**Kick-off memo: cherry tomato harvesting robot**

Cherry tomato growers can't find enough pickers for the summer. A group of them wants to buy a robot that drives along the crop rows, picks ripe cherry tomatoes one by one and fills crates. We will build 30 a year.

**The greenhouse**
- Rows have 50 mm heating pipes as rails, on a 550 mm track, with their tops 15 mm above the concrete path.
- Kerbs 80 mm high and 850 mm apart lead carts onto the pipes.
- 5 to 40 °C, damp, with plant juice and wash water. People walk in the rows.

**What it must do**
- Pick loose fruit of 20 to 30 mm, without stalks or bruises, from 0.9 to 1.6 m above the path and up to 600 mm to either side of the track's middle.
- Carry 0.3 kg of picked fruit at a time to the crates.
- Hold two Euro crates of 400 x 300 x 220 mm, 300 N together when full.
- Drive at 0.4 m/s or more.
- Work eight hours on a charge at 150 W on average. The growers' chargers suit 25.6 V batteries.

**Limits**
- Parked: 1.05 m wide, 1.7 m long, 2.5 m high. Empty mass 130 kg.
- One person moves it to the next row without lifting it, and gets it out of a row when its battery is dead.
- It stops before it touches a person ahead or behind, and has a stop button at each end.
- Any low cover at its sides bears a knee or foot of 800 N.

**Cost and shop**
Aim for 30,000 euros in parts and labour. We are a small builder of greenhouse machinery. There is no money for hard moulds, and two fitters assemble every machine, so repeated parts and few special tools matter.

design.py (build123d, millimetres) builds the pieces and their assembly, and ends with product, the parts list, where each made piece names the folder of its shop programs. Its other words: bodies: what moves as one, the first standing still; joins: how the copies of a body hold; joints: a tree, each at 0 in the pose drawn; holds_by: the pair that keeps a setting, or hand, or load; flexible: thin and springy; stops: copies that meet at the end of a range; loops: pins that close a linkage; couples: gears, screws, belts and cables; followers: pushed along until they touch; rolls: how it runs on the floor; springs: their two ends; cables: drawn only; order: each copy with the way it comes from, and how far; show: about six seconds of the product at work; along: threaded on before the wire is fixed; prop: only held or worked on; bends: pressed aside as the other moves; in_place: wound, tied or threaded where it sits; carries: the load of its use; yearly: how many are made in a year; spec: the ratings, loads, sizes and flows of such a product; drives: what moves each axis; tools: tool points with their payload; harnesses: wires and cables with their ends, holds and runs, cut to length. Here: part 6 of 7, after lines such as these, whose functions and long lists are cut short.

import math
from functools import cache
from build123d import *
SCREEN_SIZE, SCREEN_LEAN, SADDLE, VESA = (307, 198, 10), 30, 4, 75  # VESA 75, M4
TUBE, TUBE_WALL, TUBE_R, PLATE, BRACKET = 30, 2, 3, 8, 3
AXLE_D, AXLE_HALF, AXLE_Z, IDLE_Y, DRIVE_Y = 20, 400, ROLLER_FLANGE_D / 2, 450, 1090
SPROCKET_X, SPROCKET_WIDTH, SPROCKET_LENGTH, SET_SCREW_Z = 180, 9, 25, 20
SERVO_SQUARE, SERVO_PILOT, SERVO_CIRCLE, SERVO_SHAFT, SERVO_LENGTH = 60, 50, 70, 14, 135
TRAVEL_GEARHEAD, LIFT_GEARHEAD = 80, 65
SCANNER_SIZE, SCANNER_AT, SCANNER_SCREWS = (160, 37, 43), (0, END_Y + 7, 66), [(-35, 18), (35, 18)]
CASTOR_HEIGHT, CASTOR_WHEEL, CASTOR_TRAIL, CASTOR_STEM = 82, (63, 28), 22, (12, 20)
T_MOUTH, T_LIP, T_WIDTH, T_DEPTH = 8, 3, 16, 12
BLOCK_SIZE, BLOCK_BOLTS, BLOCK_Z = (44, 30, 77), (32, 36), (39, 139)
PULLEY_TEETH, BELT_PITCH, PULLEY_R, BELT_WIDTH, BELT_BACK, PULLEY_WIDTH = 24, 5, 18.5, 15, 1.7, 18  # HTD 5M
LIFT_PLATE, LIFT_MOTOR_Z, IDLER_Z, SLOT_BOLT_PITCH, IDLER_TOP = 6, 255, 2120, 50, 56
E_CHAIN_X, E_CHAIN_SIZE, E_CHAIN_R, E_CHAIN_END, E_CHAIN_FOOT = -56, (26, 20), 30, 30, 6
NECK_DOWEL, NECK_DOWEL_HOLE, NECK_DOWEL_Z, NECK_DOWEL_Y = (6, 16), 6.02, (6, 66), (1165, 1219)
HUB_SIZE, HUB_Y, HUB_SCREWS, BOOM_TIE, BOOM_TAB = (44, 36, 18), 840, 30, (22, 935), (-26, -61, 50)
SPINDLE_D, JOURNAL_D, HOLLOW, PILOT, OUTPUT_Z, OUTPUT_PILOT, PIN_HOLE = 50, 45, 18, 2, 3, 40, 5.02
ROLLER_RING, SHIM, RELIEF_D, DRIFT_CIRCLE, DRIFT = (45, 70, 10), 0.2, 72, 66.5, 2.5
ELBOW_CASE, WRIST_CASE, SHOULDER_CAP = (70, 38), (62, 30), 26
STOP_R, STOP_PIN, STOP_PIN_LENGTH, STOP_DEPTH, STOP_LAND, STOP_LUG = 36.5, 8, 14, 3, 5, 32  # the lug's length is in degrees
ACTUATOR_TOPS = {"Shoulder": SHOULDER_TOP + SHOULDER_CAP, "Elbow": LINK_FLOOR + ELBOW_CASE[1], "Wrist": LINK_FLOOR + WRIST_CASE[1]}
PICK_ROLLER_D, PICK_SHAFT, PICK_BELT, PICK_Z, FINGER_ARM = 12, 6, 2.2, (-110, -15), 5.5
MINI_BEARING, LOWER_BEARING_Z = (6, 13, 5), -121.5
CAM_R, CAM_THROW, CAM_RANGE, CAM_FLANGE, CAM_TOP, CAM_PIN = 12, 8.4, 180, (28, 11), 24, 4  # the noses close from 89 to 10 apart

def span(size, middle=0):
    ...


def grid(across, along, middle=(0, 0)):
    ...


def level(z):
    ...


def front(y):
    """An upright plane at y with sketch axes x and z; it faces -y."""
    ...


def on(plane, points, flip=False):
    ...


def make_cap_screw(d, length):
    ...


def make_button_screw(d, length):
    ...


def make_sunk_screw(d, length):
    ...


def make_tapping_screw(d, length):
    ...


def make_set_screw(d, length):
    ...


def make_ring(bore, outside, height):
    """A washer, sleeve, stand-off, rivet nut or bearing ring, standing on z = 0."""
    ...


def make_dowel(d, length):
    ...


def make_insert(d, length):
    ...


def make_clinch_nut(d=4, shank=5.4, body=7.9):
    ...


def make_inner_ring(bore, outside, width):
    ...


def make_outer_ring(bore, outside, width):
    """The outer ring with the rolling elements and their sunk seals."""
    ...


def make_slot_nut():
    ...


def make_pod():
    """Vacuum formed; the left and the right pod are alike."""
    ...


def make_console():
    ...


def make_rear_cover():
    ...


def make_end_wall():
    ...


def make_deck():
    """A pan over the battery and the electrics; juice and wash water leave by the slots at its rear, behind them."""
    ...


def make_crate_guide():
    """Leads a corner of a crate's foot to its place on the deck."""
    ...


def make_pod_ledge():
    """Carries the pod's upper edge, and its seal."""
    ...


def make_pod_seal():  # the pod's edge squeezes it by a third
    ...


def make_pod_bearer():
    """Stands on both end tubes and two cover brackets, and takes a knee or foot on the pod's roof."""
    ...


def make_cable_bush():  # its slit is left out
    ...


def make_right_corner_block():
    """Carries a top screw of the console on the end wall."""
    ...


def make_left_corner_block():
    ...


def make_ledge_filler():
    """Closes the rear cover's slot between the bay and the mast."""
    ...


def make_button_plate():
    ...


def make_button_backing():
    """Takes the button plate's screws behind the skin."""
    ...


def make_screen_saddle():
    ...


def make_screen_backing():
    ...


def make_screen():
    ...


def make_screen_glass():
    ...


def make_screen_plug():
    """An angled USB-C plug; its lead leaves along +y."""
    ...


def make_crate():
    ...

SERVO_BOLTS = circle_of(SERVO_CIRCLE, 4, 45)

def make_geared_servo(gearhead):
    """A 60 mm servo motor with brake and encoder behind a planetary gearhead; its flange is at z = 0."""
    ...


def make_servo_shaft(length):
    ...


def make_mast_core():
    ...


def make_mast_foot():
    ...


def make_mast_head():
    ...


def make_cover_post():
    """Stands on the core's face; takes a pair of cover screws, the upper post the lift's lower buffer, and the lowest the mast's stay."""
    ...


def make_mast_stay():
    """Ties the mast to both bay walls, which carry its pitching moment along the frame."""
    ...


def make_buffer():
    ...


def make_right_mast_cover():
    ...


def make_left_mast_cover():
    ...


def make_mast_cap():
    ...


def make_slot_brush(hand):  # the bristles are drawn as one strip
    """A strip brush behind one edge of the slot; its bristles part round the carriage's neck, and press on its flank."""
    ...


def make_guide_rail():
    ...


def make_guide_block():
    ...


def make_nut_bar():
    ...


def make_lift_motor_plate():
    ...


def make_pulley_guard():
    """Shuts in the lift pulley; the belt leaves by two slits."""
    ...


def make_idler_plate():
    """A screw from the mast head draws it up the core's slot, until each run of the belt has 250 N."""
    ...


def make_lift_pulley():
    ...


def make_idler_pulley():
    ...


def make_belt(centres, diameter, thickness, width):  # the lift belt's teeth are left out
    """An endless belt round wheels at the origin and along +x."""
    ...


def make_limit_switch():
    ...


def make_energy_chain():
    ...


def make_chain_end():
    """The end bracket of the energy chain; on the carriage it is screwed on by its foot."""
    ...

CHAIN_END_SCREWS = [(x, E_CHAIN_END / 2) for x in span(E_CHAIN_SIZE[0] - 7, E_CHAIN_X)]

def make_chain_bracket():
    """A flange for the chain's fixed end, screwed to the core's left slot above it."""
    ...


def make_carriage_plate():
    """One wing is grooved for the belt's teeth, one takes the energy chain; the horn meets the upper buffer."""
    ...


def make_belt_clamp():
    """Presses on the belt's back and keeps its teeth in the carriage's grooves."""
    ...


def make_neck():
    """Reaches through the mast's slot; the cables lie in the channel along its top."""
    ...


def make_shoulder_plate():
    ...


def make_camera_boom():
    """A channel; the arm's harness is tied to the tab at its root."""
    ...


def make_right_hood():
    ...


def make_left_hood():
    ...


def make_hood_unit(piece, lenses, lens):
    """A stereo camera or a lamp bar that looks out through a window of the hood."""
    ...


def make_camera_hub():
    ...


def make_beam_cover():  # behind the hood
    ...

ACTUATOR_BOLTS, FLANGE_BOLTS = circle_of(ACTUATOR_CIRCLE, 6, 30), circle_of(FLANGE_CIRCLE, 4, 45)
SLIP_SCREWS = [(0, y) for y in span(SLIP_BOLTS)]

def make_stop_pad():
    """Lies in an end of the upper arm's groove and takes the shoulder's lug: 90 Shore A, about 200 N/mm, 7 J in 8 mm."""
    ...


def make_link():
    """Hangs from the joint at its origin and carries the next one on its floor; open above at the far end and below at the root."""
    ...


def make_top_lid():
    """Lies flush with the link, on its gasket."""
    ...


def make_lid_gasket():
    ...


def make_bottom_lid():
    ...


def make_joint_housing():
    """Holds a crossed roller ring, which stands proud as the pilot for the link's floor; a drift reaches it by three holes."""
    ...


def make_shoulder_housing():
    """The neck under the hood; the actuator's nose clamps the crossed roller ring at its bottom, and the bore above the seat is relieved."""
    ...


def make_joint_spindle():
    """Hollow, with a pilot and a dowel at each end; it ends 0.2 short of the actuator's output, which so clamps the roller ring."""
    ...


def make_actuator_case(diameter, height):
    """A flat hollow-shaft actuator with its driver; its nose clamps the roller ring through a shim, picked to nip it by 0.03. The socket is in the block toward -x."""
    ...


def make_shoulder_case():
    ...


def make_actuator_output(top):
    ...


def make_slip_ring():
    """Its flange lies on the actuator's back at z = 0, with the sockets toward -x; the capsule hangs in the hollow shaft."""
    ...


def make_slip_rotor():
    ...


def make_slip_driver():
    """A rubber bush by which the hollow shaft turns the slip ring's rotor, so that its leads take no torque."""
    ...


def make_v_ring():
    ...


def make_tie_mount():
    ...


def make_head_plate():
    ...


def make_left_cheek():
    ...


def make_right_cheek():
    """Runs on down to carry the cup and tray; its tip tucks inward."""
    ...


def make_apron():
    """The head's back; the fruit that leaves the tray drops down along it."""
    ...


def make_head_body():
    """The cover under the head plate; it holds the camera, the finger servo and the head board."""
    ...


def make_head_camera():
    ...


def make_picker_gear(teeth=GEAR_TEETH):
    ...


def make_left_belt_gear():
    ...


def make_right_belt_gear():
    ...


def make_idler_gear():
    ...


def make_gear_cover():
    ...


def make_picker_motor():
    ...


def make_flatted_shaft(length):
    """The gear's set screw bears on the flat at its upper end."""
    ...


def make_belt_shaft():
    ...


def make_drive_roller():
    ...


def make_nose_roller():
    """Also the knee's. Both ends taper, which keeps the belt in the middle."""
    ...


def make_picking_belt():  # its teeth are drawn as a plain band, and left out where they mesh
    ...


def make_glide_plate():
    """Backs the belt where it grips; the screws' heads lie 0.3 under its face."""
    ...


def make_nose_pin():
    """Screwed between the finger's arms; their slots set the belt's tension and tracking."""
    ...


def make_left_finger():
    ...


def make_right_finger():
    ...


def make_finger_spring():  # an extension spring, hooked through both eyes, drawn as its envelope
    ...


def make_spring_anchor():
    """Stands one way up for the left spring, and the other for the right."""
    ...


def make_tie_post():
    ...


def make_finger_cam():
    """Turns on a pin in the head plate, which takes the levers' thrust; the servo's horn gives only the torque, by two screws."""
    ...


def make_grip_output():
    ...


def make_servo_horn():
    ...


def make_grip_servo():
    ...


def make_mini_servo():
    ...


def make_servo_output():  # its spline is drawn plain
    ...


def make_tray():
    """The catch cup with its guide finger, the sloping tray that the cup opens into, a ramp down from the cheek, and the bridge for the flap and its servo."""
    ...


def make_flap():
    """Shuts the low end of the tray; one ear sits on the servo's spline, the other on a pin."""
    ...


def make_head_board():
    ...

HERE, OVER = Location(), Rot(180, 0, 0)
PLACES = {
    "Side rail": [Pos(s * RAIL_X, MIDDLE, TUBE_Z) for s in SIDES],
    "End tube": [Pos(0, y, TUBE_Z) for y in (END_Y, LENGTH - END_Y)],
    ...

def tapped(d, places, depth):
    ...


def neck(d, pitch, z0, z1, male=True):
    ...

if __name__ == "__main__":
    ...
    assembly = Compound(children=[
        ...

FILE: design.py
        *[at * make_button_screw(5, 10) for at in PLACES["Wall foot screw"]],  # Wall foot screw
        *[at * make_mast_stay() for at in PLACES["Mast stay"]],  # Mast stay
        *[at * make_clinch_nut() for at in PLACES["Mast stay nut"]],  # Mast stay nut
        *[at * make_button_screw(4, 8) for at in PLACES["Mast stay screw"]],  # Mast stay screw
        *[at * make_cap_screw(6, 16) for at in PLACES["Stay post screw, thread lock"]],  # Stay post screw, thread lock
        *[at * make_pod_ledge() for at in PLACES["Pod ledge"]],  # Pod ledge
        *[at * make_clinch_nut() for at in PLACES["Ledge nut"]],  # Ledge nut
        *[at * make_button_screw(4, 8) for at in PLACES["Ledge screw"]],  # Ledge screw
        *[at * make_pod_seal() for at in PLACES["Pod seal"]],  # Pod seal
        *[at * make_pod_bearer() for at in PLACES["Pod bearer"]],  # Pod bearer
        *[at * make_button_screw(4, 8) for at in PLACES["Bearer screw, thread lock"]],  # Bearer screw, thread lock
        *[at * make_ring(5.3, 20, BRACKET) for at in PLACES["Bearer spacer"]],  # Bearer spacer
        *[at * make_button_screw(5, 16) for at in PLACES["Bearer end screw, thread lock"]],  # Bearer end screw, thread lock
        *[at * make_deck() for at in PLACES["Deck"]],  # Deck
        *[at * make_clinch_nut() for at in PLACES["Deck nut"]],  # Deck nut
        *[at * make_button_screw(4, 8) for at in PLACES["Deck screw"]],  # Deck screw
        *[at * make_end_wall() for at in PLACES["End wall"]],  # End wall
        *[at * make_clinch_nut() for at in PLACES["End wall nut"]],  # End wall nut
        *[at * make_button_screw(4, 8) for at in PLACES["End wall screw"]],  # End wall screw
        *[at * make_right_corner_block() for at in PLACES["Right corner block"]],  # Right corner block
        *[at * make_left_corner_block() for at in PLACES["Left corner block"]],  # Left corner block
        *[at * make_insert(4, 6) for at in PLACES["Corner insert"]],  # Corner insert
        *[at * make_tapping_screw(4.2, 13) for at in PLACES["Corner block screw"]],  # Corner block screw
        *[at * make_ledge_filler() for at in PLACES["Ledge filler"]],  # Ledge filler
        *[at * make_tapping_screw(4.2, 13) for at in PLACES["Filler screw"]],  # Filler screw
        *[at * make_console() for at in PLACES["Console"]],  # Console
        *[at * make_rear_cover() for at in PLACES["Rear cover"]],  # Rear cover
        *[at * make_pod() for at in PLACES["Pod"]],  # Pod
        *[at * make_button_screw(5, 10) for at in PLACES["Skin screw"]],  # Skin screw
        *[at * make_button_screw(4, 10) for at in PLACES["Top screw"]],  # Top screw
        *[at * make_button_plate() for at in PLACES["Button plate"]],  # Button plate
        *[at * make_button_backing() for at in PLACES["Button backing"]],  # Button backing
        *[at * make_tapping_screw(3.5, 19) for at in PLACES["Button plate screw"]],  # Button plate screw
        *[at * make_screen_saddle() for at in PLACES["Screen saddle"]],  # Screen saddle
        *[at * make_screen_backing() for at in PLACES["Screen backing"]],  # Screen backing
        *[at * make_screen() for at in PLACES["Screen"]],  # Screen
        *[at * make_screen_glass() for at in PLACES["Screen glass"]],  # Screen glass
        *[at * make_screen_plug() for at in PLACES["Screen plug"]],  # Screen plug
        *[at * make_cap_screw(4, 20) for at in PLACES["Screen screw"]],  # Screen screw
        *[at * make_crate() for at in PLACES["Crate"]],  # Crate
        *[at * make_crate_guide() for at in PLACES["Crate guide"]],  # Crate guide
        *[at * make_mast_core() for at in PLACES["Mast core"]],  # Mast core
        *[at * make_mast_foot() for at in PLACES["Mast foot"]],  # Mast foot
        *[at * make_sunk_screw(8, 25) for at in PLACES["Core screw"]],  # Core screw
        *[at * make_ring(10.5, 20, 2) for at in PLACES["Foot washer"]],  # Foot washer
        *[at * make_cap_screw(10, 25) for at in PLACES["Foot screw"]],  # Foot screw
        *[at * make_dowel(6, 16) for at in PLACES["Foot dowel"]],  # Foot dowel
        *[at * make_mast_head() for at in PLACES["Mast head"]],  # Mast head
        *[at * make_cap_screw(8, 30) for at in PLACES["Mast head screw"]],  # Mast head screw
        *[at * make_slot_nut() for at in PLACES["Slot nut"]],  # Slot nut
        *[at * make_nut_bar() for at in PLACES["Nut bar"]],  # Nut bar
        *[at * make_guide_rail() for at in PLACES["Lift rail"]],  # Lift rail
        *[at * make_guide_block() for at in PLACES["Lift block"]],  # Lift block
        *[at * make_cap_screw(5, 20) for at in PLACES["Rail screw"]],  # Rail screw
        *[at * make_cover_post() for at in PLACES["Cover post"]],  # Cover post

        *[at * make_cap_screw(6, 30) for at in PLACES["Post screw"]],  # Post screw
        *[at * make_buffer() for at in PLACES["Lift buffer"]],  # Lift buffer
        *[at * make_geared_servo(LIFT_GEARHEAD) for at in PLACES["Lift motor"]],  # Lift motor
        *[at * make_servo_shaft(35) for at in PLACES["Lift motor shaft"]],  # Lift motor shaft
        *[at * make_lift_motor_plate() for at in PLACES["Lift motor plate"]],  # Lift motor plate
        *[at * make_pulley_guard() for at in PLACES["Pulley guard"]],  # Pulley guard
        *[at * make_button_screw(4, 8) for at in PLACES["Pulley guard screw, thread lock"]],  # Pulley guard screw, thread lock
        *[at * make_sunk_screw(5, 16) for at in PLACES["Lift motor screw"]],  # Lift motor screw
        *[at * make_idler_plate() for at in PLACES["Idler plate"]],  # Idler plate
        *[at * make_cap_screw(4, 40) for at in PLACES["Tension screw"]],  # Tension screw
        *[at * make_cap_screw(6, 16) for at in PLACES["Lift plate screw"]],  # Lift plate screw
        *[at * make_lift_pulley() for at in PLACES["Lift pulley"]],  # Lift pulley
        *[at * make_ring(6.1, 13, PULLEY_WIDTH + 1) for at in PLACES["Idler sleeve"]],  # Idler sleeve
        *[at * make_idler_pulley() for at in PLACES["Idler pulley"]],  # Idler pulley
        *[at * make_button_screw(6, 25) for at in PLACES["Idler screw, thread lock"]],  # Idler screw, thread lock
        *[at * make_belt(IDLER_Z - LIFT_MOTOR_Z, 2 * PULLEY_R, BELT_BACK, BELT_WIDTH) for at in PLACES["Lift belt"]],  # Lift belt
        *[at * make_limit_switch() for at in PLACES["Limit switch"]],  # Limit switch
        *[at * make_cap_screw(3, 12) for at in PLACES["Limit switch screw"]],  # Limit switch screw
        *[at * make_energy_chain() for at in PLACES["Energy chain"]],  # Energy chain
        *[at * make_chain_end() for at in PLACES["Chain end"]],  # Chain end
        *[at * make_chain_bracket() for at in PLACES["Chain bracket"]],  # Chain bracket
        *[at * make_button_screw(6, 12) for at in PLACES["Chain bracket screw"]],  # Chain bracket screw
        *[at * make_button_screw(3, 10) for at in PLACES["Fixed end screw"]],  # Fixed end screw
        *[at * make_cap_screw(3, 20) for at in PLACES["Moving end screw"]],  # Moving end screw
        *[at * make_right_mast_cover() for at in PLACES["Right mast cover"]],  # Right mast cover
        *[at * make_slot_brush(1) for at in PLACES["Right slot brush"]],  # Right slot brush
        *[at * make_left_mast_cover() for at in PLACES["Left mast cover"]],  # Left mast cover
        *[at * make_slot_brush(-1) for at in PLACES["Left slot brush"]],  # Left slot brush
        *[at * make_button_screw(4, 8) for at in PLACES["Mast cover screw"]],  # Mast cover screw
        *[at * make_mast_cap() for at in PLACES["Mast cap"]],  # Mast cap
        *[at * make_cap_screw(4, 12) for at in PLACES["Mast cap screw"]],  # Mast cap screw
        *[at * make_tie_mount() for at in PLACES["Mast tie mount"]],  # Mast tie mount
        *[at * make_tie_mount() for at in PLACES["Foot tie mount"]],  # Foot tie mount
        *[at * make_tie_mount() for at in PLACES["Wall tie mount"]],  # Wall tie mount
        *[at * make_tie_mount() for at in PLACES["Frame tie mount"]],  # Frame tie mount
        *[at * make_tie_mount() for at in PLACES["Upper arm tie mount"]],  # Upper arm tie mount
        *[at * make_tie_mount() for at in PLACES["Forearm tie mount"]],  # Forearm tie mount
        *[at * make_cable_bush() for at in PLACES["Cable bush"]],  # Cable bush
        *[at * make_carriage_plate() for at in PLACES["Carriage plate"]],  # Carriage plate
        *[at * make_cap_screw(5, 25) for at in PLACES["Block screw"]],  # Block screw
        *[at * make_belt_clamp() for at in PLACES["Belt clamp"]],  # Belt clamp
        *[at * make_button_screw(5, 20) for at in PLACES["Belt clamp screw"]],  # Belt clamp screw
        *[at * make_neck() for at in PLACES["Neck"]],  # Neck
        *[at * make_cap_screw(8, 25) for at in PLACES["Neck screw"]],  # Neck screw
        *[at * make_dowel(*NECK_DOWEL) for at in PLACES["Neck dowel"]],  # Neck dowel
        *[at * make_shoulder_plate() for at in PLACES["Shoulder plate"]],  # Shoulder plate
        *[at * make_cap_screw(6, 25) for at in PLACES["Shoulder plate screw"]],  # Shoulder plate screw
        *[at * make_dowel(*NECK_DOWEL) for at in PLACES["Shoulder plate dowel"]],  # Shoulder plate dowel
        *[at * make_camera_boom() for at in PLACES["Camera boom"]],  # Camera boom
        *[at * make_button_screw(4, 10) for at in PLACES["Boom screw, thread lock"]],  # Boom screw, thread lock
        *[at * make_clinch_nut() for at in PLACES["Boom nut"]],  # Boom nut
        *[at * make_camera_hub() for at in PLACES["Camera hub"]],  # Camera hub
        *[at * make_button_screw(3, 8) for at in PLACES["Camera hub screw, thread lock"]],  # Camera hub screw, thread lock
        *[at * make_right_hood() for at in PLACES["Right hood"]],  # Right hood
        *[at * make_left_hood() for at in PLACES["Left hood"]],  # Left hood
        *[at * make_button_screw(4, 10) for at in PLACES["Hood screw"]],  # Hood screw
        *[at * make_hood_unit("Row camera", 2, 16) for at in PLACES["Row camera"]],  # Row camera
        *[at * make_hood_unit("Lamp", 5, 13) for at in PLACES["Lamp"]],  # Lamp
        *[at * make_insert(3, 4) for at in PLACES["Hood insert"]],  # Hood insert
        *[at * make_button_screw(3, 6) for at in PLACES["Ear screw"]],  # Ear screw
        *[at * make_beam_cover() for at in PLACES["Beam cover"]],  # Beam cover
        *[at * make_button_screw(3, 10) for at in PLACES["Beam cover screw"]],  # Beam cover screw
        *[at * make_shoulder_housing() for at in PLACES["Shoulder housing"]],  # Shoulder housing
        *[at * make_outer_ring(*ROLLER_RING) for at in PLACES["Shoulder bearing outer ring"]],  # Shoulder bearing outer ring
        *[at * make_inner_ring(*ROLLER_RING) for at in PLACES["Shoulder bearing inner ring"]],  # Shoulder bearing inner ring
        *[at * make_shoulder_case() for at in PLACES["Shoulder actuator"]],  # Shoulder actuator
        *[at * make_actuator_output(ACTUATOR_TOPS["Shoulder"] - 1) for at in PLACES["Shoulder output"]],  # Shoulder output
        *[at * make_cap_screw(4, 20) for at in PLACES["Shoulder actuator screw"]],  # Shoulder actuator screw
        *[at * make_joint_spindle() for at in PLACES["Shoulder spindle"]],  # Shoulder spindle
        *[at * make_link() for at in PLACES["Upper arm"]],  # Upper arm
        *[at * make_stop_pad() for at in PLACES["Stop pad"]],  # Stop pad
        *[at * make_top_lid() for at in PLACES["Upper arm top lid"]],  # Upper arm top lid
        *[at * make_lid_gasket() for at in PLACES["Upper arm gasket"]],  # Upper arm gasket
        *[at * make_bottom_lid() for at in PLACES["Upper arm bottom lid"]],  # Upper arm bottom lid
        *[at * make_sunk_screw(3, 10) for at in PLACES["Upper arm top screw"]],  # Upper arm top screw
        *[at * make_button_screw(3, 8) for at in PLACES["Upper arm bottom screw"]],  # Upper arm bottom screw
        *[at * make_joint_housing() for at in PLACES["Elbow housing"]],  # Elbow housing
        *[at * make_outer_ring(*ROLLER_RING) for at in PLACES["Elbow bearing outer ring"]],  # Elbow bearing outer ring
        *[at * make_inner_ring(*ROLLER_RING) for at in PLACES["Elbow bearing inner ring"]],  # Elbow bearing inner ring
        *[at * make_ring(56, ROLLER_RING[1] - 0.1, SHIM) for at in PLACES["Elbow bearing shim"]],  # Elbow bearing shim
        *[at * make_dowel(STOP_PIN, STOP_PIN_LENGTH) for at in PLACES["Elbow stop pin"]],  # Elbow stop pin
        *[at * make_joint_spindle() for at in PLACES["Elbow spindle"]],  # Elbow spindle
        *[at * make_actuator_case(*ELBOW_CASE) for at in PLACES["Elbow actuator"]],  # Elbow actuator
        *[at * make_actuator_output(ACTUATOR_TOPS["Elbow"] - 1) for at in PLACES["Elbow output"]],  # Elbow output
        *[at * make_cap_screw(3, 20) for at in PLACES["Elbow actuator screw"]],  # Elbow actuator screw
        *[at * make_link() for at in PLACES["Forearm"]],  # Forearm
        *[at * make_top_lid() for at in PLACES["Forearm top lid"]],  # Forearm top lid
        *[at * make_lid_gasket() for at in PLACES["Forearm gasket"]],  # Forearm gasket
        *[at * make_bottom_lid() for at in PLACES["Forearm bottom lid"]],  # Forearm bottom lid
        *[at * make_sunk_screw(3, 10) for at in PLACES["Forearm top screw"]],  # Forearm top screw
        *[at * make_button_screw(3, 8) for at in PLACES["Forearm bottom screw"]],  # Forearm bottom screw
        *[at * make_joint_housing() for at in PLACES["Wrist housing"]],  # Wrist housing
        *[at * make_outer_ring(*ROLLER_RING) for at in PLACES["Wrist bearing outer ring"]],  # Wrist bearing outer ring
        *[at * make_inner_ring(*ROLLER_RING) for at in PLACES["Wrist bearing inner ring"]],  # Wrist bearing inner ring
        *[at * make_ring(56, ROLLER_RING[1] - 0.1, SHIM) for at in PLACES["Wrist bearing shim"]],  # Wrist bearing shim
        *[at * make_dowel(STOP_PIN, STOP_PIN_LENGTH) for at in PLACES["Wrist stop pin"]],  # Wrist stop pin
        *[at * make_joint_spindle() for at in PLACES["Wrist spindle"]],  # Wrist spindle
        *[at * make_actuator_case(*WRIST_CASE) for at in PLACES["Wrist actuator"]],  # Wrist actuator
        *[at * make_actuator_output(ACTUATOR_TOPS["Wrist"] - 1) for at in PLACES["Wrist output"]],  # Wrist output
        *[at * make_cap_screw(3, 20) for at in PLACES["Wrist actuator screw"]],  # Wrist actuator screw
        *[at * make_v_ring() for at in PLACES["Shoulder seal"]],  # Shoulder seal
        *[at * make_dowel(5, 12) for at in PLACES["Shoulder dowel"]],  # Shoulder dowel
        *[at * make_cap_screw(5, 40) for at in PLACES["Shoulder flange screw"]],  # Shoulder flange screw
        *[at * make_v_ring() for at in PLACES["Elbow seal"]],  # Elbow seal
        *[at * make_dowel(5, 12) for at in PLACES["Elbow dowel"]],  # Elbow dowel
        *[at * make_cap_screw(5, 40) for at in PLACES["Elbow flange screw"]],  # Elbow flange screw
        *[at * make_v_ring() for at in PLACES["Wrist seal"]],  # Wrist seal
        *[at * make_dowel(5, 12) for at in PLACES["Wrist dowel"]],  # Wrist dowel
        *[at * make_cap_screw(5, 40) for at in PLACES["Wrist flange screw"]],  # Wrist flange screw
        *[at * make_slip_ring() for at in PLACES["Slip ring"]],  # Slip ring
        *[at * make_slip_rotor() for at in PLACES["Slip ring rotor"]],  # Slip ring rotor
        *[at * make_slip_driver() for at in PLACES["Slip ring driver"]],  # Slip ring driver
        *[at * make_button_screw(3, 8) for at in PLACES["Slip ring screw, nylon patch"]],  # Slip ring screw, nylon patch
        *[at * make_head_plate() for at in PLACES["Head plate"]],  # Head plate
        *[at * make_head_body() for at in PLACES["Head body"]],  # Head body
        *[at * make_cap_screw(3, 12) for at in PLACES["Head body screw"]],  # Head body screw
        *[at * make_right_cheek() for at in PLACES["Right cheek"]],  # Right cheek
        *[at * make_left_cheek() for at in PLACES["Left cheek"]],  # Left cheek
        *[at * make_button_screw(3, 10) for at in PLACES["Cheek screw"]],  # Cheek screw
        *[at * make_insert(3, 4) for at in PLACES["Stay insert"]],  # Stay insert
        *[at * make_button_screw(3, 8) for at in PLACES["Stay screw"]],  # Stay screw
        *[at * make_apron() for at in PLACES["Apron"]],  # Apron
        *[at * make_insert(3, 4) for at in PLACES["Apron insert"]],  # Apron insert
        *[at * make_button_screw(3, 6) for at in PLACES["Apron screw"]],  # Apron screw
        *[at * make_head_camera() for at in PLACES["Head camera"]],  # Head camera
        *[at * make_button_screw(3, 8) for at in PLACES["Head camera screw"]],  # Head camera screw
        *[at * make_head_board() for at in PLACES["Head board"]],  # Head board
        *[at * make_tapping_screw(2.2, 6.5) for at in PLACES["Head board screw"]],  # Head board screw
        *[at * make_picker_motor() for at in PLACES["Picker motor"]],  # Picker motor
        *[at * make_flatted_shaft(27) for at in PLACES["Picker motor shaft"]],  # Picker motor shaft
        *[at * make_sunk_screw(3, 12) for at in PLACES["Picker motor screw"]],  # Picker motor screw
        *[at * make_picker_gear() for at in PLACES["Picker gear"]],  # Picker gear
        *[at * make_left_belt_gear() for at in PLACES["Left belt gear"]],  # Left belt gear
        *[at * make_right_belt_gear() for at in PLACES["Right belt gear"]],  # Right belt gear
        *[at * make_set_screw(3, 6) for at in PLACES["Gear set screw, thread lock"]],  # Gear set screw, thread lock
        *[at * make_idler_gear() for at in PLACES["Idler gear"]],  # Idler gear
        *[at * make_dowel(PICK_SHAFT, 20) for at in PLACES["Idler gear pin"]],  # Idler gear pin
        *[at * make_gear_cover() for at in PLACES["Gear cover"]],  # Gear cover
        *[at * make_button_screw(3, 8) for at in PLACES["Gear cover screw"]],  # Gear cover screw
        *[at * make_outer_ring(*MINI_BEARING) for at in PLACES["Belt bearing outer ring"]],  # Belt bearing outer ring
        *[at * make_inner_ring(*MINI_BEARING) for at in PLACES["Belt bearing inner ring"]],  # Belt bearing inner ring
        *[at * make_belt_shaft() for at in PLACES["Belt shaft"]],  # Belt shaft
        *[at * make_drive_roller() for at in PLACES["Drive roller"]],  # Drive roller
        *[at * make_set_screw(3, 3) for at in PLACES["Roller set screw, thread lock"]],  # Roller set screw, thread lock
        *[at * make_left_finger() for at in PLACES["Left finger"]],  # Left finger
        *[at * make_right_finger() for at in PLACES["Right finger"]],  # Right finger
        *[at * make_nose_pin() for at in PLACES["Nose pin"]],  # Nose pin
        *[at * make_ring(3.2, 7, 0.5) for at in PLACES["Nose washer"]],  # Nose washer
        *[at * make_button_screw(3, 12) for at in PLACES["Nose screw, thread lock"]],  # Nose screw, thread lock
        *[at * make_nose_roller() for at in PLACES["Nose roller"]],  # Nose roller
        *[at * make_nose_pin() for at in PLACES["Knee pin"]],  # Knee pin
        *[at * make_nose_roller() for at in PLACES["Knee roller"]],  # Knee roller
        *[at * make_picking_belt() for at in PLACES["Picking belt"]],  # Picking belt
        *[at * make_glide_plate() for at in PLACES["Glide plate"]],  # Glide plate
        *[at * make_insert(3, 4) for at in PLACES["Glide insert"]],  # Glide insert
        *[at * make_sunk_screw(3, 8) for at in PLACES["Glide screw"]],  # Glide screw
        *[at * make_finger_spring() for at in PLACES["Finger spring"]],  # Finger spring
        *[at * make_spring_anchor() for at in PLACES["Spring anchor"]],  # Spring anchor
        *[at * make_cap_screw(4, 25) for at in PLACES["Anchor screw, thread lock"]],  # Anchor screw, thread lock
        *[at * make_tie_post() for at in PLACES["Tie post"]],  # Tie post
        *[at * make_grip_servo() for at in PLACES["Finger servo"]],  # Finger servo
        *[at * make_grip_output() for at in PLACES["Finger servo output"]],  # Finger servo output
        *[at * make_tapping_screw(2.9, 9.5) for at in PLACES["Finger servo screw"]],  # Finger servo screw
        *[at * make_servo_horn() for at in PLACES["Servo horn"]],  # Servo horn
        *[at * make_mini_servo() for at in PLACES["Flap servo"]],  # Flap servo
        *[at * make_servo_output() for at in PLACES["Flap servo output"]],  # Flap servo output
        *[at * make_tapping_screw(2.2, 9.5) for at in PLACES["Flap servo screw"]],  # Flap servo screw
        *[at * make_finger_cam() for at in PLACES["Finger cam"]],  # Finger cam
        *[at * make_cap_screw(3, 16) for at in PLACES["Cam screw, thread lock"]],  # Cam screw, thread lock
        *[at * make_dowel(CAM_PIN, 18) for at in PLACES["Cam pin"]],  # Cam pin
        *[at * make_tray() for at in PLACES["Tray"]],  # Tray
        *[at * make_insert(3, 4) for at in PLACES["Tray insert"]],  # Tray insert
        *[at * make_button_screw(3, 8) for at in PLACES["Tray screw"]],  # Tray screw
        *[at * make_flap() for at in PLACES["Flap"]],  # Flap
        *[at * make_button_screw(3, 6) for at in PLACES["Horn screw, thread lock"]],  # Horn screw, thread lock
        *[at * make_dowel(3, 20) for at in PLACES["Flap pin"]],  # Flap pin
    ])

product = {
    "name": "Greenhouse tomato harvesting robot on a pipe-rail cart",
    "yearly": 30,
    "pieces": {
        "Side rail": {"folder": "side_rail", "material": "mild steel S235", "finish": "#141416 paint"},
        "End tube": {"folder": "end_tube", "material": "mild steel S235", "finish": "#141416 paint"},
        "Cross tube": {"folder": "cross_tube", "material": "mild steel S235", "finish": "#141416 paint"},
        "Axle hanger": {"folder": "axle_hanger", "material": "mild steel S235", "finish": "#141416 paint"},
        "Rocker lug": {"folder": "rocker_lug", "material": "mild steel S235", "finish": "#141416 paint"},
        "Ram lug": {"folder": "ram_lug", "material": "mild steel S235", "finish": "#141416 paint"},
        "Mast pad": {"folder": "mast_pad", "material": "mild steel S235", "finish": "#141416 paint"},
        "Motor plate": {"folder": "motor_plate", "material": "mild steel S235", "finish": "#141416 paint"},
        "Jack lug": {"folder": "jack_lug", "material": "mild steel S235", "finish": "#141416 paint"},
        "Sensor bracket": {"folder": "sensor_bracket", "material": "mild steel S235", "finish": "#141416 paint"},
        "Scanner plate": {"folder": "scanner_plate", "material": "mild steel S235", "finish": "#141416 paint"},
        "Cover bracket": {"folder": "cover_bracket", "material": "mild steel S235", "finish": "#141416 paint"},
        "Bracket gusset": {"folder": "bracket_gusset", "material": "mild steel S235", "finish": "#141416 paint"},
        "Cover nut": {"bought": "CLINCH M5"},
        "Battery tray": {"folder": "battery_tray", "material": "mild steel S235", "finish": "#141416 paint"},
        "Guide post": {"folder": "guide_post", "material": "mild steel S235", "finish": "#141416 paint"},
        "Rivet nut": {"bought": "rivet nut M5, flush head", "finish": "zinc steel", "material": "steel", "grams": 2, "threads": tapped(5, [HERE], -11)},
        "Tube plug": {"bought": "ribbed plug for square tube 30 x 30 x 2", "finish": "black plastic", "material": "PP", "grams": 4},
        "Guide roller": {"folder": "guide_roller", "material": "acetal (POM)", "finish": "white plastic"},
        "Grease screw": {"bought": "ISO4026 M3x6", "finish": "stainless steel"},
        "Guide washer": {"bought": "ISO7089 M16", "finish": "zinc steel"},
        "Guide bolt, thread lock": {"bought": "ISO4017 M16x30", "finish": "zinc steel"},
        "Rocker tube": {"folder": "rocker_tube", "material": "mild steel S235", "finish": "#141416 paint"},
        "Rocker crank": {"folder": "rocker_crank", "material": "mild steel S235", "finish": "#141416 paint"},
        "Rocker end": {"folder": "rocker_end", "material": "mild steel S235", "finish": "#141416 paint"},
        "Castor arm": {"folder": "castor_arm", "material": "mild steel S235", "finish": "#141416 paint"},
        "Pivot bush": {"bought": "flanged plain bearing 12 x 14 x 9, dry-running polymer", "finish": "dark grey plastic", "material": "PA6", "grams": 1},
        "Pivot shims": {"bought": "pack of shim rings DIN 988 12 x 18, 4 thick", "finish": "stainless steel", "material": "stainless steel 304", "grams": 4},
        "Pivot screw, thread lock": {"bought": "shoulder screw ISO 7379 12 x 20, M10", "finish": "stainless steel", "material": "stainless steel 304", "grams": 43, "threads": neck(10, 1.5, 0, -16)},
        "Tie rod": {"folder": "tie_rod", "material": "mild steel S235", "finish": "zinc steel"},
        "Tie rod screw, thread lock": {"bought": "shoulder screw 10 x 4, M8", "finish": "stainless steel", "material": "stainless steel 304", "grams": 17, "threads": neck(8, 1.25, 0, -10)},
        "Castor ram": {"bought": "linear actuator 24 V 40 W, 2000 N, 8 mm/s, stroke 50, 295 between pins, self-locking lead screw, hand crank socket, limit switches, encoder, CAN driver, IP66, with lead", "finish": "aluminium", "material": "aluminium", "grams": 850},
        "Castor ram rod": {"bought": "linear actuator 24 V 40 W, 2000 N, 8 mm/s, stroke 50, 295 between pins, self-locking lead screw, hand crank socket, limit switches, encoder, CAN driver, IP66, with lead", "finish": "stainless steel", "material": "stainless steel 304", "grams": 180},
        "Ram pin": {"bought": "shoulder screw ISO 7379 10 x 25, M8", "finish": "stainless steel", "material": "stainless steel 304", "grams": 30, "threads": neck(8, 1.25, 0, -13)},
        "Ram pin nut": {"bought": "ISO7040 M8", "finish": "stainless steel"},
        "Castor plate": {"bought": "swivel castor 63 x 28, urethane tyre, 100 kg, 82 high, M12 stem", "finish": "zinc steel", "material": "steel", "grams": 110, "threads": neck(CASTOR_STEM[0], 1.75, 0, CASTOR_STEM[1])},
        "Castor fork": {"bought": "swivel castor 63 x 28, urethane tyre, 100 kg, 82 high, M12 stem", "finish": "zinc steel", "material": "steel", "grams": 170},
        "Castor wheel": {"bought": "swivel castor 63 x 28, urethane tyre, 100 kg, 82 high, M12 stem", "finish": "dark grey plastic", "material": "PA6", "grams": 90},
        "Castor nut": {"bought": "ISO7040 M12", "finish": "zinc steel"},
        "Axle": {"folder": "axle", "material": "stainless steel 304", "finish": "stainless steel"},
        "Rail roller": {"folder": "rail_roller", "material": "PA6", "finish": "black plastic"},
        "Roller key": {"bought": "parallel key DIN 6885 A 6x6x50", "finish": "stainless steel", "material": "stainless steel 304", "grams": 14},
        "Sprocket key": {"bought": "parallel key DIN 6885 A 6x6x22", "finish": "stainless steel", "material": "stainless steel 304", "grams": 6},
        "Shaft collar": {"bought": "slit clamp collar 20 x 40 x 15 with its screw", "finish": "aluminium", "material": "aluminium", "grams": 38},
        "Axle bearing housing": {"bought": "flange ball bearing unit UCFL204, sealed", "finish": "#2c4a3a paint", "material": "cast iron", "grams": 370},
        "Axle bearing ring": {"bought": "flange ball bearing unit UCFL204, sealed", "finish": "steel", "material": "steel", "grams": 80, "threads": tapped(6, on(front(-14.5), [(0, 27)]), 4.5)},
        "Ring set screw": {"bought": "ISO4026 M6x5", "finish": "stainless steel"},
        "Bearing washer": {"bought": "ISO7089 M10", "finish": "stainless steel"},
        "Bearing screw": {"bought": "ISO4762 M10x25", "finish": "stainless steel"},
        "Travel motor": {"bought": "brushless servo gear motor 24 V 200 W 3000 rpm, 30:1 planetary gearbox, 16 N m at the output, BiSS-C encoder, spring brake 1.3 N m with hand release", "finish": "black paint", "material": "aluminium", "grams": 2500, "threads": tapped(5, on(Plane.XY, SERVO_BOLTS), 13)},
        "Travel motor shaft": {"bought": "brushless servo gear motor 24 V 200 W 3000 rpm, 30:1 planetary gearbox, 16 N m at the output, BiSS-C encoder, spring brake 1.3 N m with hand release", "finish": "steel", "material": "steel", "grams": 100},
        "Brake lever": {"bought": "brushless servo gear motor 24 V 200 W 3000 rpm, 30:1 planetary gearbox, 16 N m at the output, BiSS-C encoder, spring brake 1.3 N m with hand release", "finish": "zinc steel", "material": "steel", "grams": 25},
        "Motor slide": {"folder": "motor_slide", "material": "mild steel S235", "finish": "zinc steel"},
        "Slide washer": {"bought": "ISO7089 M6", "finish": "stainless steel"},
        "Slide screw": {"bought": "ISO4762 M6x20", "finish": "stainless steel"},
        "Jack screw": {"bought": "ISO4017 M5x35", "finish": "stainless steel"},
        "Motor sprocket": {"bought": "sprocket 10B-1, 10 teeth, bore 14 with keyway", "finish": "blackened steel", "material": "steel", "grams": 190, "threads": tapped(5, on(front(-16.5), [(0, SET_SCREW_Z)]), 16.5 - SERVO_SHAFT / 2)},
        "Axle sprocket": {"bought": "sprocket 10B-1, 10 teeth, bore 20 with keyway", "finish": "blackened steel", "material": "steel", "grams": 160, "threads": tapped(5, on(front(-16.5), [(0, SET_SCREW_Z)]), 16.5 - AXLE_D / 2)},
        "Hub set screw, thread lock": {"bought": "ISO4026 M5x6", "finish": "stainless steel"},
        "Drive chain": {"bought": "roller chain 10B-1, 28 links", "finish": "blackened steel", "material": "steel", "grams": 410},
        "Travel motor washer": {"bought": "ISO7089 M5", "finish": "stainless steel"},
        "Travel motor screw": {"bought": "ISO4762 M5x16", "finish": "stainless steel"},
        "Chain guard": {"folder": "chain_guard", "material": "aluminium 5052-H32", "finish": "aluminium"},
        "Guard screw": {"bought": "ISO7380 M4x8", "finish": "stainless steel"},
        "Pipe sensor": {"bought": "inductive sensor M18, range 16 mm, PNP 24 V, with lead", "finish": "nickel", "material": "brass", "grams": 60, "threads": neck(18, 1, 10, 52)},
        "Sensor nut": {"bought": "sensor lock nut M18x1", "finish": "nickel", "material": "brass", "grams": 7, "threads": neck(18, 1, 0, 4, False)},
        "Scanner": {"bought": "solid-state safety laser scanner 24 V 3 W, 150 degrees, protective field 1.1 m, two OSSD outputs, IP65, with lead", "finish": "black plastic", "material": "PC", "grams": 170, "threads": tapped(5, on(front(0), SCANNER_SCREWS, True), 9)},
        "Scanner screw, nylon patch": {"bought": "ISO7380 M5x10", "finish": "stainless steel"},
        "Battery": {"bought": "LiFePO4 battery 25.6 V 60 Ah with protection board (BMS) and thermistor", "finish": "#20344f plastic", "material": "ABS", "grams": 14000},
        "Terminal boot": {"bought": "insulating boot for an M8 battery post", "finish": "black rubber", "material": "PVC", "grams": 6},
        "Battery strap": {"folder": "battery_strap", "material": "aluminium 5052-H32", "finish": "aluminium"},
        "Strap screw": {"bought": "ISO7380 M5x10", "finish": "stainless steel"},
        "Electrics tray": {"folder": "electrics_tray", "material": "aluminium 5052-H32", "finish": "aluminium"},
        "Electrics tray screw": {"bought": "ISO7380 M5x10", "finish": "stainless steel"},
        "Main fuse": {"bought": "MIDI fuse 30 A 58 V in its holder", "finish": "black plastic", "material": "PA6", "grams": 50},
        "Contactor": {"bought": "DC contactor 50 A, coil 24 V 3 W with suppressor diode, mirror contact", "finish": "black plastic", "material": "PA6", "grams": 170},
        "Inrush limiter": {"bought": "solid-state inrush current limiter 24 V 50 A, starts its load at 2 A, two M6 studs", "finish": "aluminium", "material": "aluminium", "grams": 60},
        "Fuse block": {"bought": "blade fuse block with negative bus: drive bank 15, 15, 7.5, 7.5 A; logic bank 5, 5, 2, 2 A", "finish": "#3a3f47 plastic", "material": "PA6", "grams": 220},
        "Servo drive": {"bought": "CANopen servo driver 24 V 12 A, 30 A peak, with brake chopper, BiSS-C input, two-channel STO and safe brake output", "finish": "#23262b paint", "material": "aluminium", "grams": 320},
        "Safety relay": {"bought": "configurable safety relay 24 V 3 W: six inputs with manual or automatic restart, muting, feedback loop, instant and delayed outputs, one 6 A contact", "finish": "yellow plastic", "material": "PA6", "grams": 240},
        "Converter": {"bought": "DC-DC converter 24 V to 12 V 8 A", "finish": "aluminium", "material": "aluminium", "grams": 230},
        "Computer": {"bought": "fanless GPU computer 12 V 60 W with two terminated CAN ports, a power switch input, USB-C, a GMSL camera input, and outlets fused at 2 A for the camera hub and a cabinet fan", "finish": "#2e3238 paint", "material": "aluminium", "grams": 1300},
        "Unit nut": {"bought": "CLINCH M4"},
        "Fan": {"bought": "fan 60 x 60 x 25 with finger guard, 12 V 2 W, 40 m3/h, IP55, with lead", "finish": "black plastic", "material": "PA6", "grams": 60},
        "Fan filter": {"bought": "self-adhesive filter frame 70 x 70 with washable mat", "finish": "black plastic", "material": "PA6", "grams": 12},
        "Fan screw, thread lock": {"bought": "ISO4762 M4x30", "finish": "stainless steel"},
        "Unit screw, thread lock": {"bought": "ISO7380 M4x8", "finish": "stainless steel"},
        "Control board": {"folder": "control_board", "material": "FR4", "finish": "green plastic"},
        "Board standoff": {"bought": "STANDOFF M3x10"},
        "Control board screw": {"bought": "ISO7380 M3x6", "finish": "stainless steel"},
        "Isolator": {"bought": "battery isolator switch 48 V 50 A, rotary", "finish": "red plastic", "material": "PA6", "grams": 90, "threads": neck(22, 1, 0, -14)},
        "Charge socket": {"bought": "touch-proof charging socket, 2 poles, 30 V 30 A, with cap", "finish": "black plastic", "material": "PA6", "grams": 30, "threads": neck(22, 1, 0, -14)},
        "Mode key switch": {"bought": "key switch 22 mm, two positions, two contacts, 24 V 2 A, IP65", "finish": "nickel", "material": "PA6", "grams": 45, "threads": neck(22, 1, 0, -14)},
        "Release barrel": {"bought": "twist-lock pull control 22 mm with Bowden cable and position switch, 24 V 1 A, with lead", "finish": "nickel", "material": "brass", "grams": 90, "threads": neck(22, 1, 0, -14)},
        "Release knob": {"bought": "twist-lock pull control 22 mm with Bowden cable and position switch, 24 V 1 A, with lead", "finish": "black plastic", "material": "PA6", "grams": 25},
        "Start button": {"bought": "push button 19 mm, green, momentary, 24 V 2 A", "finish": "#12b58a plastic", "material": "PA6", "grams": 22, "threads": neck(19, 1, 0, -14)},
        "Power button": {"bought": "push button 19 mm, steel, momentary, 24 V 2 A", "finish": "stainless steel", "material": "stainless steel 304", "grams": 26, "threads": neck(19, 1, 0, -14)},
        "Emergency stop": {"bought": "emergency stop button 22 mm, two NC contacts, 24 V 2 A", "finish": "yellow plastic", "material": "PA6", "grams": 40, "threads": neck(22, 1, 0, -14)},
        "Emergency stop head": {"bought": "emergency stop button 22 mm, two NC contacts, 24 V 2 A", "finish": "red plastic", "material": "PA6", "grams": 8},
        "Button nut": {"bought": "panel nut M19x1", "finish": "nickel", "material": "brass", "grams": 3, "threads": neck(19, 1, 0, 3, False)},
        "Panel nut": {"bought": "panel nut M22x1", "finish": "nickel", "material": "brass", "grams": 6, "threads": neck(22, 1, 0, 4, False)},
        "Right wall": {"folder": "right_wall", "material": "aluminium 5052-H32", "finish": "#55565c paint"},
        "Left wall": {"folder": "left_wall", "material": "aluminium 5052-H32", "finish": "#55565c paint"},
        "Edge trim": {"bought": "clip-on edge protector for sheet of 1.5, 80 long", "finish": "black plastic", "material": "PVC", "grams": 3},
        "Wall foot screw": {"bought": "ISO7380 M5x10", "finish": "stainless steel"},
        "Mast stay": {"folder": "mast_stay", "material": "aluminium 5052-H32", "finish": "aluminium"},
        "Mast stay nut": {"bought": "CLINCH M4"},
        "Mast stay screw": {"bought": "ISO7380 M4x8", "finish": "stainless steel"},
        "Stay post screw, thread lock": {"bought": "ISO4762 M6x16", "finish": "stainless steel"},
        "Pod ledge": {"folder": "pod_ledge", "material": "aluminium 5052-H32", "finish": "aluminium"},
        "Ledge nut": {"bought": "CLINCH M4"},
        "Ledge screw": {"bought": "ISO7380 M4x8", "finish": "stainless steel"},
        "Pod seal": {"bought": "self-adhesive EPDM sponge strip 9 x 4, 1200 long", "finish": "black rubber", "material": "foam", "grams": 7},
        "Pod bearer": {"folder": "pod_bearer", "material": "aluminium 5052-H32", "finish": "aluminium"},
        "Bearer screw, thread lock": {"bought": "ISO7380 M4x8", "finish": "stainless steel"},
        "Bearer spacer": {"bought": "spacer washer 5.3 x 20 x 3", "finish": "aluminium", "material": "aluminium", "grams": 2},
        "Bearer end screw, thread lock": {"bought": "ISO7380 M5x16", "finish": "stainless steel"},
        "Deck": {"folder": "deck", "material": "aluminium 5052-H32", "finish": "aluminium"},
        "Deck nut": {"bought": "CLINCH M4"},
        "Deck screw": {"bought": "ISO7380 M4x8", "finish": "stainless steel"},
        "End wall": {"folder": "end_wall", "material": "aluminium 5052-H32", "finish": "#55565c paint"},
        "End wall nut": {"bought": "CLINCH M4"},
        "End wall screw": {"bought": "ISO7380 M4x8", "finish": "stainless steel"},
        "Right corner block": {"folder": "right_corner_block", "material": "PA12", "finish": "black plastic"},
        "Left corner block": {"folder": "left_corner_block", "material": "PA12", "finish": "black plastic"},
        "Corner insert": {"bought": "INSERT M4x6"},
        "Corner block screw": {"bought": "TAPPING 4.2x13", "finish": "stainless steel"},
        "Ledge filler": {"folder": "ledge_filler", "material": "PA12", "finish": "#7d7d88 paint"},
        "Filler screw": {"bought": "TAPPING 4.2x13", "finish": "stainless steel"},
        "Console": {"folder": "console", "material": "ABS", "finish": "#7d7d88 paint"},
        "Rear cover": {"folder": "rear_cover", "material": "ABS", "finish": "#7d7d88 paint"},
        "Pod": {"folder": "pod", "material": "ABS", "finish": "#141416 paint"},
        "Skin screw": {"bought": "ISO7380 M5x10", "finish": "stainless steel"},
        "Top screw": {"bought": "ISO7380 M4x10", "finish": "stainless steel"},
        "Button plate": {"folder": "button_plate", "material": "PA12", "finish": "#eeeadb paint"},
        "Button backing": {"folder": "button_backing", "material": "PA12", "finish": "black plastic"},
        "Button plate screw": {"bought": "TAPPING 3.5x19", "finish": "stainless steel"},
        "Screen saddle": {"folder": "screen_saddle", "material": "PA12", "finish": "black plastic"},
        "Screen backing": {"folder": "screen_backing", "material": "PA12", "finish": "black plastic"},
        "Screen": {"bought": "portable touch screen 13.3 inch, USB-C, 5 V 7 W", "finish": "#3c3d44 plastic", "material": "ABS", "grams": 400, "threads": tapped(4, on(Plane.XY, grid(VESA, VESA)), -6.5)},
        "Screen glass": {"bought": "portable touch screen 13.3 inch, USB-C, 5 V 7 W", "finish": "#c3b8d0 plastic", "material": "glass", "grams": 180},
        "Screen plug": {"bought": "angled USB-C plug of the screen's cable", "finish": "grey plastic", "material": "PVC", "grams": 5},
        "Screen screw": {"bought": "ISO4762 M4x20", "finish": "stainless steel"},
        "Crate": {"bought": "Euro crate 400 x 300 x 220, hand holes on all sides", "finish": "#2a2a2d plastic", "material": "PP", "grams": 1050, "prop": True},
        "Crate guide": {"folder": "crate_guide", "material": "PA12", "finish": "black plastic"},
        "Mast core": {"folder": "mast_core", "material": "aluminium 6063-T6", "finish": "aluminium"},
        "Mast foot": {"folder": "mast_foot", "material": "aluminium 6061-T6", "finish": "aluminium"},
        "Core screw": {"bought": "ISO10642 M8x25", "finish": "stainless steel"},
        "Foot washer": {"bought": "ISO7089 M10", "finish": "stainless steel"},
        "Foot screw": {"bought": "ISO4762 M10x25", "finish": "stainless steel"},
        "Foot dowel": {"bought": "ISO2338 6x16"},
        "Mast head": {"folder": "mast_head", "material": "aluminium 6061-T6", "finish": "aluminium"},
        "Mast head screw": {"bought": "ISO4762 M8x30", "finish": "stainless steel"},
        "Slot nut": {"bought": "T-slot nut M6, slot 8", "finish": "zinc steel", "material": "steel", "grams": 12, "threads": tapped(6, [Pos(0, 0, -T_LIP)], 6)},
        "Nut bar": {"folder": "nut_bar", "material": "mild steel S235", "finish": "zinc steel"},
        "Lift rail": {"bought": "profile rail size 20 (HGR20), 1240 long, coated", "finish": "blackened steel", "material": "steel", "grams": 2700},
        "Lift block": {"bought": "ball block HGH20CA for a profile rail of size 20", "finish": "steel", "material": "steel", "grams": 300, "threads": tapped(5, on(front(-BLOCK_SIZE[1]), grid(*BLOCK_BOLTS)), 7)},
        "Rail screw": {"bought": "ISO4762 M5x20", "finish": "stainless steel"},
        "Cover post": {"folder": "cover_post", "material": "aluminium 6061-T6", "finish": "aluminium"},
        "Post screw": {"bought": "ISO4762 M6x30", "finish": "stainless steel"},
        "Lift buffer": {"bought": "stop buffer 20 x 35, steel body with urethane cap, M6 stud", "finish": "zinc steel", "material": "steel", "grams": 60, "threads": neck(6, 1, 0, -10)},  # body and cap are drawn as one
        "Lift motor": {"bought": "brushless servo gear motor 24 V 200 W 3000 rpm, 10:1 planetary gearbox, 5.8 N m at the output, multi-turn absolute BiSS-C encoder, spring brake 1.3 N m", "finish": "black paint", "material": "aluminium", "grams": 2250, "threads": tapped(5, on(Plane.XY, SERVO_BOLTS), 13)},
        "Lift motor shaft": {"bought": "brushless servo gear motor 24 V 200 W 3000 rpm, 10:1 planetary gearbox, 5.8 N m at the output, multi-turn absolute BiSS-C encoder, spring brake 1.3 N m", "finish": "steel", "material": "steel", "grams": 85},
        "Lift motor plate": {"folder": "lift_motor_plate", "material": "aluminium 6061-T6", "finish": "aluminium"},
        "Pulley guard": {"folder": "pulley_guard", "material": "PA12", "finish": "black plastic"},
        "Pulley guard screw, thread lock": {"bought": "ISO7380 M4x8", "finish": "stainless steel"},
        "Lift motor screw": {"bought": "ISO10642 M5x16", "finish": "stainless steel"},
        "Idler plate": {"folder": "idler_plate", "material": "stainless steel 304", "finish": "stainless steel"},
        "Tension screw": {"bought": "ISO4762 M4x40", "finish": "stainless steel"},
        "Lift plate screw": {"bought": "ISO4762 M6x16", "finish": "stainless steel"},
        "Lift pulley": {"bought": "toothed pulley HTD 5M, 24 teeth, bore 14 with keyway", "finish": "aluminium", "material": "aluminium", "grams": 55, "threads": tapped(5, on(front(-14), [(0, PULLEY_WIDTH + 5)]), 7)},
        "Idler sleeve": {"bought": "toothed idler pulley HTD 5M, 24 teeth, on two sealed ball bearings", "finish": "steel", "material": "steel", "grams": 12},
        "Idler pulley": {"bought": "toothed idler pulley HTD 5M, 24 teeth, on two sealed ball bearings", "finish": "aluminium", "material": "aluminium", "grams": 55},
        "Idler screw, thread lock": {"bought": "ISO7380 M6x25", "finish": "stainless steel"},
        "Lift belt": {"bought": "toothed belt HTD 5M, 15 wide, 3850 long, urethane with steel cords", "finish": "black rubber", "material": "TPU", "grams": 230},
        "Limit switch": {"bought": "inductive limit switch, flat, PNP 24 V, with lead", "finish": "#e07b1a plastic", "material": "PA6", "grams": 12},
        "Limit switch screw": {"bought": "ISO4762 M3x12", "finish": "stainless steel"},
        "Energy chain": {"bought": "energy chain 26 x 20, radius 30, with end brackets", "finish": "black plastic", "material": "PA6", "grams": 170, "flexible": True},  # stiff links on hinges, drawn as one piece that bends

        "Chain end": {"bought": "energy chain 26 x 20, radius 30, with end brackets", "finish": "black plastic", "material": "PA6", "grams": 12, "threads": tapped(3, on(front(-E_CHAIN_FOOT), [(x - E_CHAIN_X, z) for x, z in CHAIN_END_SCREWS]), E_CHAIN_FOOT + E_CHAIN_SIZE[1])},
        "Chain bracket": {"folder": "chain_bracket", "material": "aluminium 5052-H32", "finish": "aluminium"},
        "Chain bracket screw": {"bought": "ISO7380 M6x12", "finish": "stainless steel"},
        "Fixed end screw": {"bought": "ISO7380 M3x10", "finish": "stainless steel"},
        "Moving end screw": {"bought": "ISO4762 M3x20", "finish": "stainless steel"},
        "Right mast cover": {"folder": "right_mast_cover", "material": "aluminium 5052-H32", "finish": "#7d7d88 paint"},
        "Right slot brush": {"bought": "self-adhesive strip brush, nylon bristles 26 long, right", "finish": "#1c1c20 plastic", "material": "PA6", "grams": 50, "flexible": True},
        "Left mast cover": {"folder": "left_mast_cover", "material": "aluminium 5052-H32", "finish": "#7d7d88 paint"},
        "Left slot brush": {"bought": "self-adhesive strip brush, nylon bristles 26 long, left", "finish": "#1c1c20 plastic", "material": "PA6", "grams": 50, "flexible": True},
        "Mast cover screw": {"bought": "ISO7380 M4x8", "finish": "stainless steel"},
        "Mast cap": {"folder": "mast_cap", "material": "PA12", "finish": "#7d7d88 paint"},
        "Mast cap screw": {"bought": "ISO4762 M4x12", "finish": "stainless steel"},
        "Mast tie mount": {"bought": "adhesive cable tie mount 16 x 16", "finish": "black plastic", "material": "PA6", "grams": 1},
        "Foot tie mount": {"bought": "adhesive cable tie mount 16 x 16", "finish": "black plastic", "material": "PA6", "grams": 1},
        "Wall tie mount": {"bought": "adhesive cable tie mount 16 x 16", "finish": "black plastic", "material": "PA6", "grams": 1},
        "Frame tie mount": {"bought": "adhesive cable tie mount 16 x 16", "finish": "black plastic", "material": "PA6", "grams": 1},
        "Upper arm tie mount": {"bought": "adhesive cable tie mount 16 x 16", "finish": "black plastic", "material": "PA6", "grams": 1},
        "Forearm tie mount": {"bought": "adhesive cable tie mount 16 x 16", "finish": "black plastic", "material": "PA6", "grams": 1},
        "Cable bush": {"bought": "split sealing grommet for a cable of 4 in a hole of 15", "finish": "black rubber", "material": "TPE", "grams": 1, "flexible": True},
        "Carriage plate": {"folder": "carriage_plate", "material": "aluminium 6061-T6", "finish": "aluminium"},
        "Block screw": {"bought": "ISO4762 M5x25", "finish": "stainless steel"},
        "Belt clamp": {"folder": "belt_clamp", "material": "aluminium 6061-T6", "finish": "aluminium"},
        "Belt clamp screw": {"bought": "ISO7380 M5x20", "finish": "stainless steel"},
        "Neck": {"folder": "neck", "material": "aluminium 6061-T6", "finish": "#18181a anodised"},
        "Neck screw": {"bought": "ISO4762 M8x25", "finish": "stainless steel"},
        "Neck dowel": {"bought": "ISO2338 6x16"},
        "Shoulder plate": {"folder": "shoulder_plate", "material": "aluminium 6061-T6", "finish": "#18181a anodised"},
        "Shoulder plate screw": {"bought": "ISO4762 M6x25", "finish": "stainless steel"},
        "Shoulder plate dowel": {"bought": "ISO2338 6x16"},
        "Camera boom": {"folder": "camera_boom", "material": "aluminium 5052-H32", "finish": "#18181a anodised"},
        "Boom screw, thread lock": {"bought": "ISO7380 M4x10", "finish": "stainless steel"},
        "Boom nut": {"bought": "CLINCH M4"},
        "Camera hub": {"bought": "GMSL hub 12 V 1.5 W, three cameras on one coax; feeds each camera over its own coax", "finish": "black plastic", "material": "aluminium", "grams": 45, "threads": tapped(3, on(Plane.XY, [(x, 0) for x in span(HUB_SCREWS)]), -8)},
        "Camera hub screw, thread lock": {"bought": "ISO7380 M3x8", "finish": "stainless steel"},
        "Right hood": {"folder": "right_hood", "material": "PA12", "finish": "#8e909b paint"},
        "Left hood": {"folder": "left_hood", "material": "PA12", "finish": "#8e909b paint"},
        "Hood screw": {"bought": "ISO7380 M4x10", "finish": "stainless steel"},
        "Row camera": {"bought": "wide stereo camera, GMSL with power over coax, 2 W", "finish": "black plastic", "material": "aluminium", "grams": 130},
        "Lamp": {"bought": "LED lamp bar 24 V 6 W", "finish": "#1c1c20 plastic", "material": "aluminium", "grams": 90},
        "Hood insert": {"bought": "INSERT M3x4"},
        "Ear screw": {"bought": "ISO7380 M3x6", "finish": "stainless steel"},
        "Beam cover": {"folder": "beam_cover", "material": "PA12", "finish": "#8e909b paint"},
        "Beam cover screw": {"bought": "ISO7380 M3x10", "finish": "stainless steel"},
        "Shoulder housing": {"folder": "shoulder_housing", "material": "aluminium 6061-T6", "finish": "#18181a anodised"},
        "Shoulder bearing outer ring": {"bought": "crossed roller bearing 45 x 70 x 10 (CRBH 4510), sealed", "finish": "steel", "material": "steel", "grams": 110},
        "Shoulder bearing inner ring": {"bought": "crossed roller bearing 45 x 70 x 10 (CRBH 4510), sealed", "finish": "steel", "material": "steel", "grams": 50},
        "Shoulder actuator": {"bought": "hollow-shaft servo actuator 24 V 100 W, flat brushless motor, 36:1 planetary, 8 N m rated, 20 N m peak, motor and absolute output encoders, spring brake, CAN driver", "finish": "#18181a anodised", "material": "aluminium", "grams": 800,
            "threads": tapped(3, on(level(ACTUATOR_TOPS["Shoulder"]).rotated((0, 0, 90)), SLIP_SCREWS), 7)},
        "Shoulder output": {"bought": "hollow-shaft servo actuator 24 V 100 W, flat brushless motor, 36:1 planetary, 8 N m rated, 20 N m peak, motor and absolute output encoders, spring brake, CAN driver", "finish": "steel", "material": "steel", "grams": 170, "threads": tapped(5, on(level(OUTPUT_Z - PILOT), FLANGE_BOLTS), -12)},
        "Shoulder actuator screw": {"bought": "ISO4762 M4x20", "finish": "stainless steel"},
        "Shoulder spindle": {"folder": "joint_spindle", "material": "aluminium 7075-T6", "finish": "aluminium"},
        "Upper arm": {"folder": "link", "material": "aluminium 6061-T6", "finish": "#7d7d88 paint"},
        "Stop pad": {"folder": "stop_pad", "material": "rubber NBR", "finish": "black rubber"},
        "Upper arm top lid": {"folder": "top_lid", "material": "aluminium 5052-H32", "finish": "#7d7d88 paint"},
        "Upper arm gasket": {"folder": "lid_gasket", "material": "rubber EPDM", "finish": "black rubber"},
        "Upper arm bottom lid": {"folder": "bottom_lid", "material": "aluminium 5052-H32", "finish": "#7d7d88 paint"},
        "Upper arm top screw": {"bought": "ISO10642 M3x10", "finish": "stainless steel"},
        "Upper arm bottom screw": {"bought": "ISO7380 M3x8", "finish": "stainless steel"},
        "Elbow housing": {"folder": "joint_housing", "material": "aluminium 6061-T6", "finish": "#18181a anodised"},
        "Elbow bearing outer ring": {"bought": "crossed roller bearing 45 x 70 x 10 (CRBH 4510), sealed", "finish": "steel", "material": "steel", "grams": 110},
        "Elbow bearing inner ring": {"bought": "crossed roller bearing 45 x 70 x 10 (CRBH 4510), sealed", "finish": "steel", "material": "steel", "grams": 50},
        "Elbow bearing shim": {"bought": "shim ring DIN 988, 56 x 70 x 0.2", "finish": "steel", "material": "steel", "grams": 2},
        "Elbow stop pin": {"bought": "ISO2338 8x14"},
        "Elbow spindle": {"folder": "joint_spindle", "material": "aluminium 7075-T6", "finish": "aluminium"},
        "Elbow actuator": {"bought": "hollow-shaft servo actuator 24 V 60 W, flat brushless motor, 25:1 planetary, 4 N m rated, 10 N m peak, motor and absolute output encoders, spring brake, CAN driver", "finish": "#18181a anodised", "material": "aluminium", "grams": 410,
            "threads": tapped(3, on(level(ACTUATOR_TOPS["Elbow"]), SLIP_SCREWS), 7)},
        "Elbow output": {"bought": "hollow-shaft servo actuator 24 V 60 W, flat brushless motor, 25:1 planetary, 4 N m rated, 10 N m peak, motor and absolute output encoders, spring brake, CAN driver", "finish": "steel", "material": "steel", "grams": 120, "threads": tapped(5, on(level(OUTPUT_Z - PILOT), FLANGE_BOLTS), -12)},
        "Elbow actuator screw": {"bought": "ISO4762 M3x20", "finish": "stainless steel"},
        "Forearm": {"folder": "link", "material": "aluminium 6061-T6", "finish": "#141416 paint"},
        "Forearm top lid": {"folder": "top_lid", "material": "aluminium 5052-H32", "finish": "#141416 paint"},
        "Forearm gasket": {"folder": "lid_gasket", "material": "rubber EPDM", "finish": "black rubber"},
        "Forearm bottom lid": {"folder": "bottom_lid", "material": "aluminium 5052-H32", "finish": "#141416 paint"},
        "Forearm top screw": {"bought": "ISO10642 M3x10", "finish": "stainless steel"},
        "Forearm bottom screw": {"bought": "ISO7380 M3x8", "finish": "stainless steel"},
        "Wrist housing": {"folder": "joint_housing", "material": "aluminium 6061-T6", "finish": "#18181a anodised"},
        "Wrist bearing outer ring": {"bought": "crossed roller bearing 45 x 70 x 10 (CRBH 4510), sealed", "finish": "steel", "material": "steel", "grams": 110},
        "Wrist bearing inner ring": {"bought": "crossed roller bearing 45 x 70 x 10 (CRBH 4510), sealed", "finish": "steel", "material": "steel", "grams": 50},
        "Wrist bearing shim": {"bought": "shim ring DIN 988, 56 x 70 x 0.2", "finish": "steel", "material": "steel", "grams": 2},
        "Wrist stop pin": {"bought": "ISO2338 8x14"},
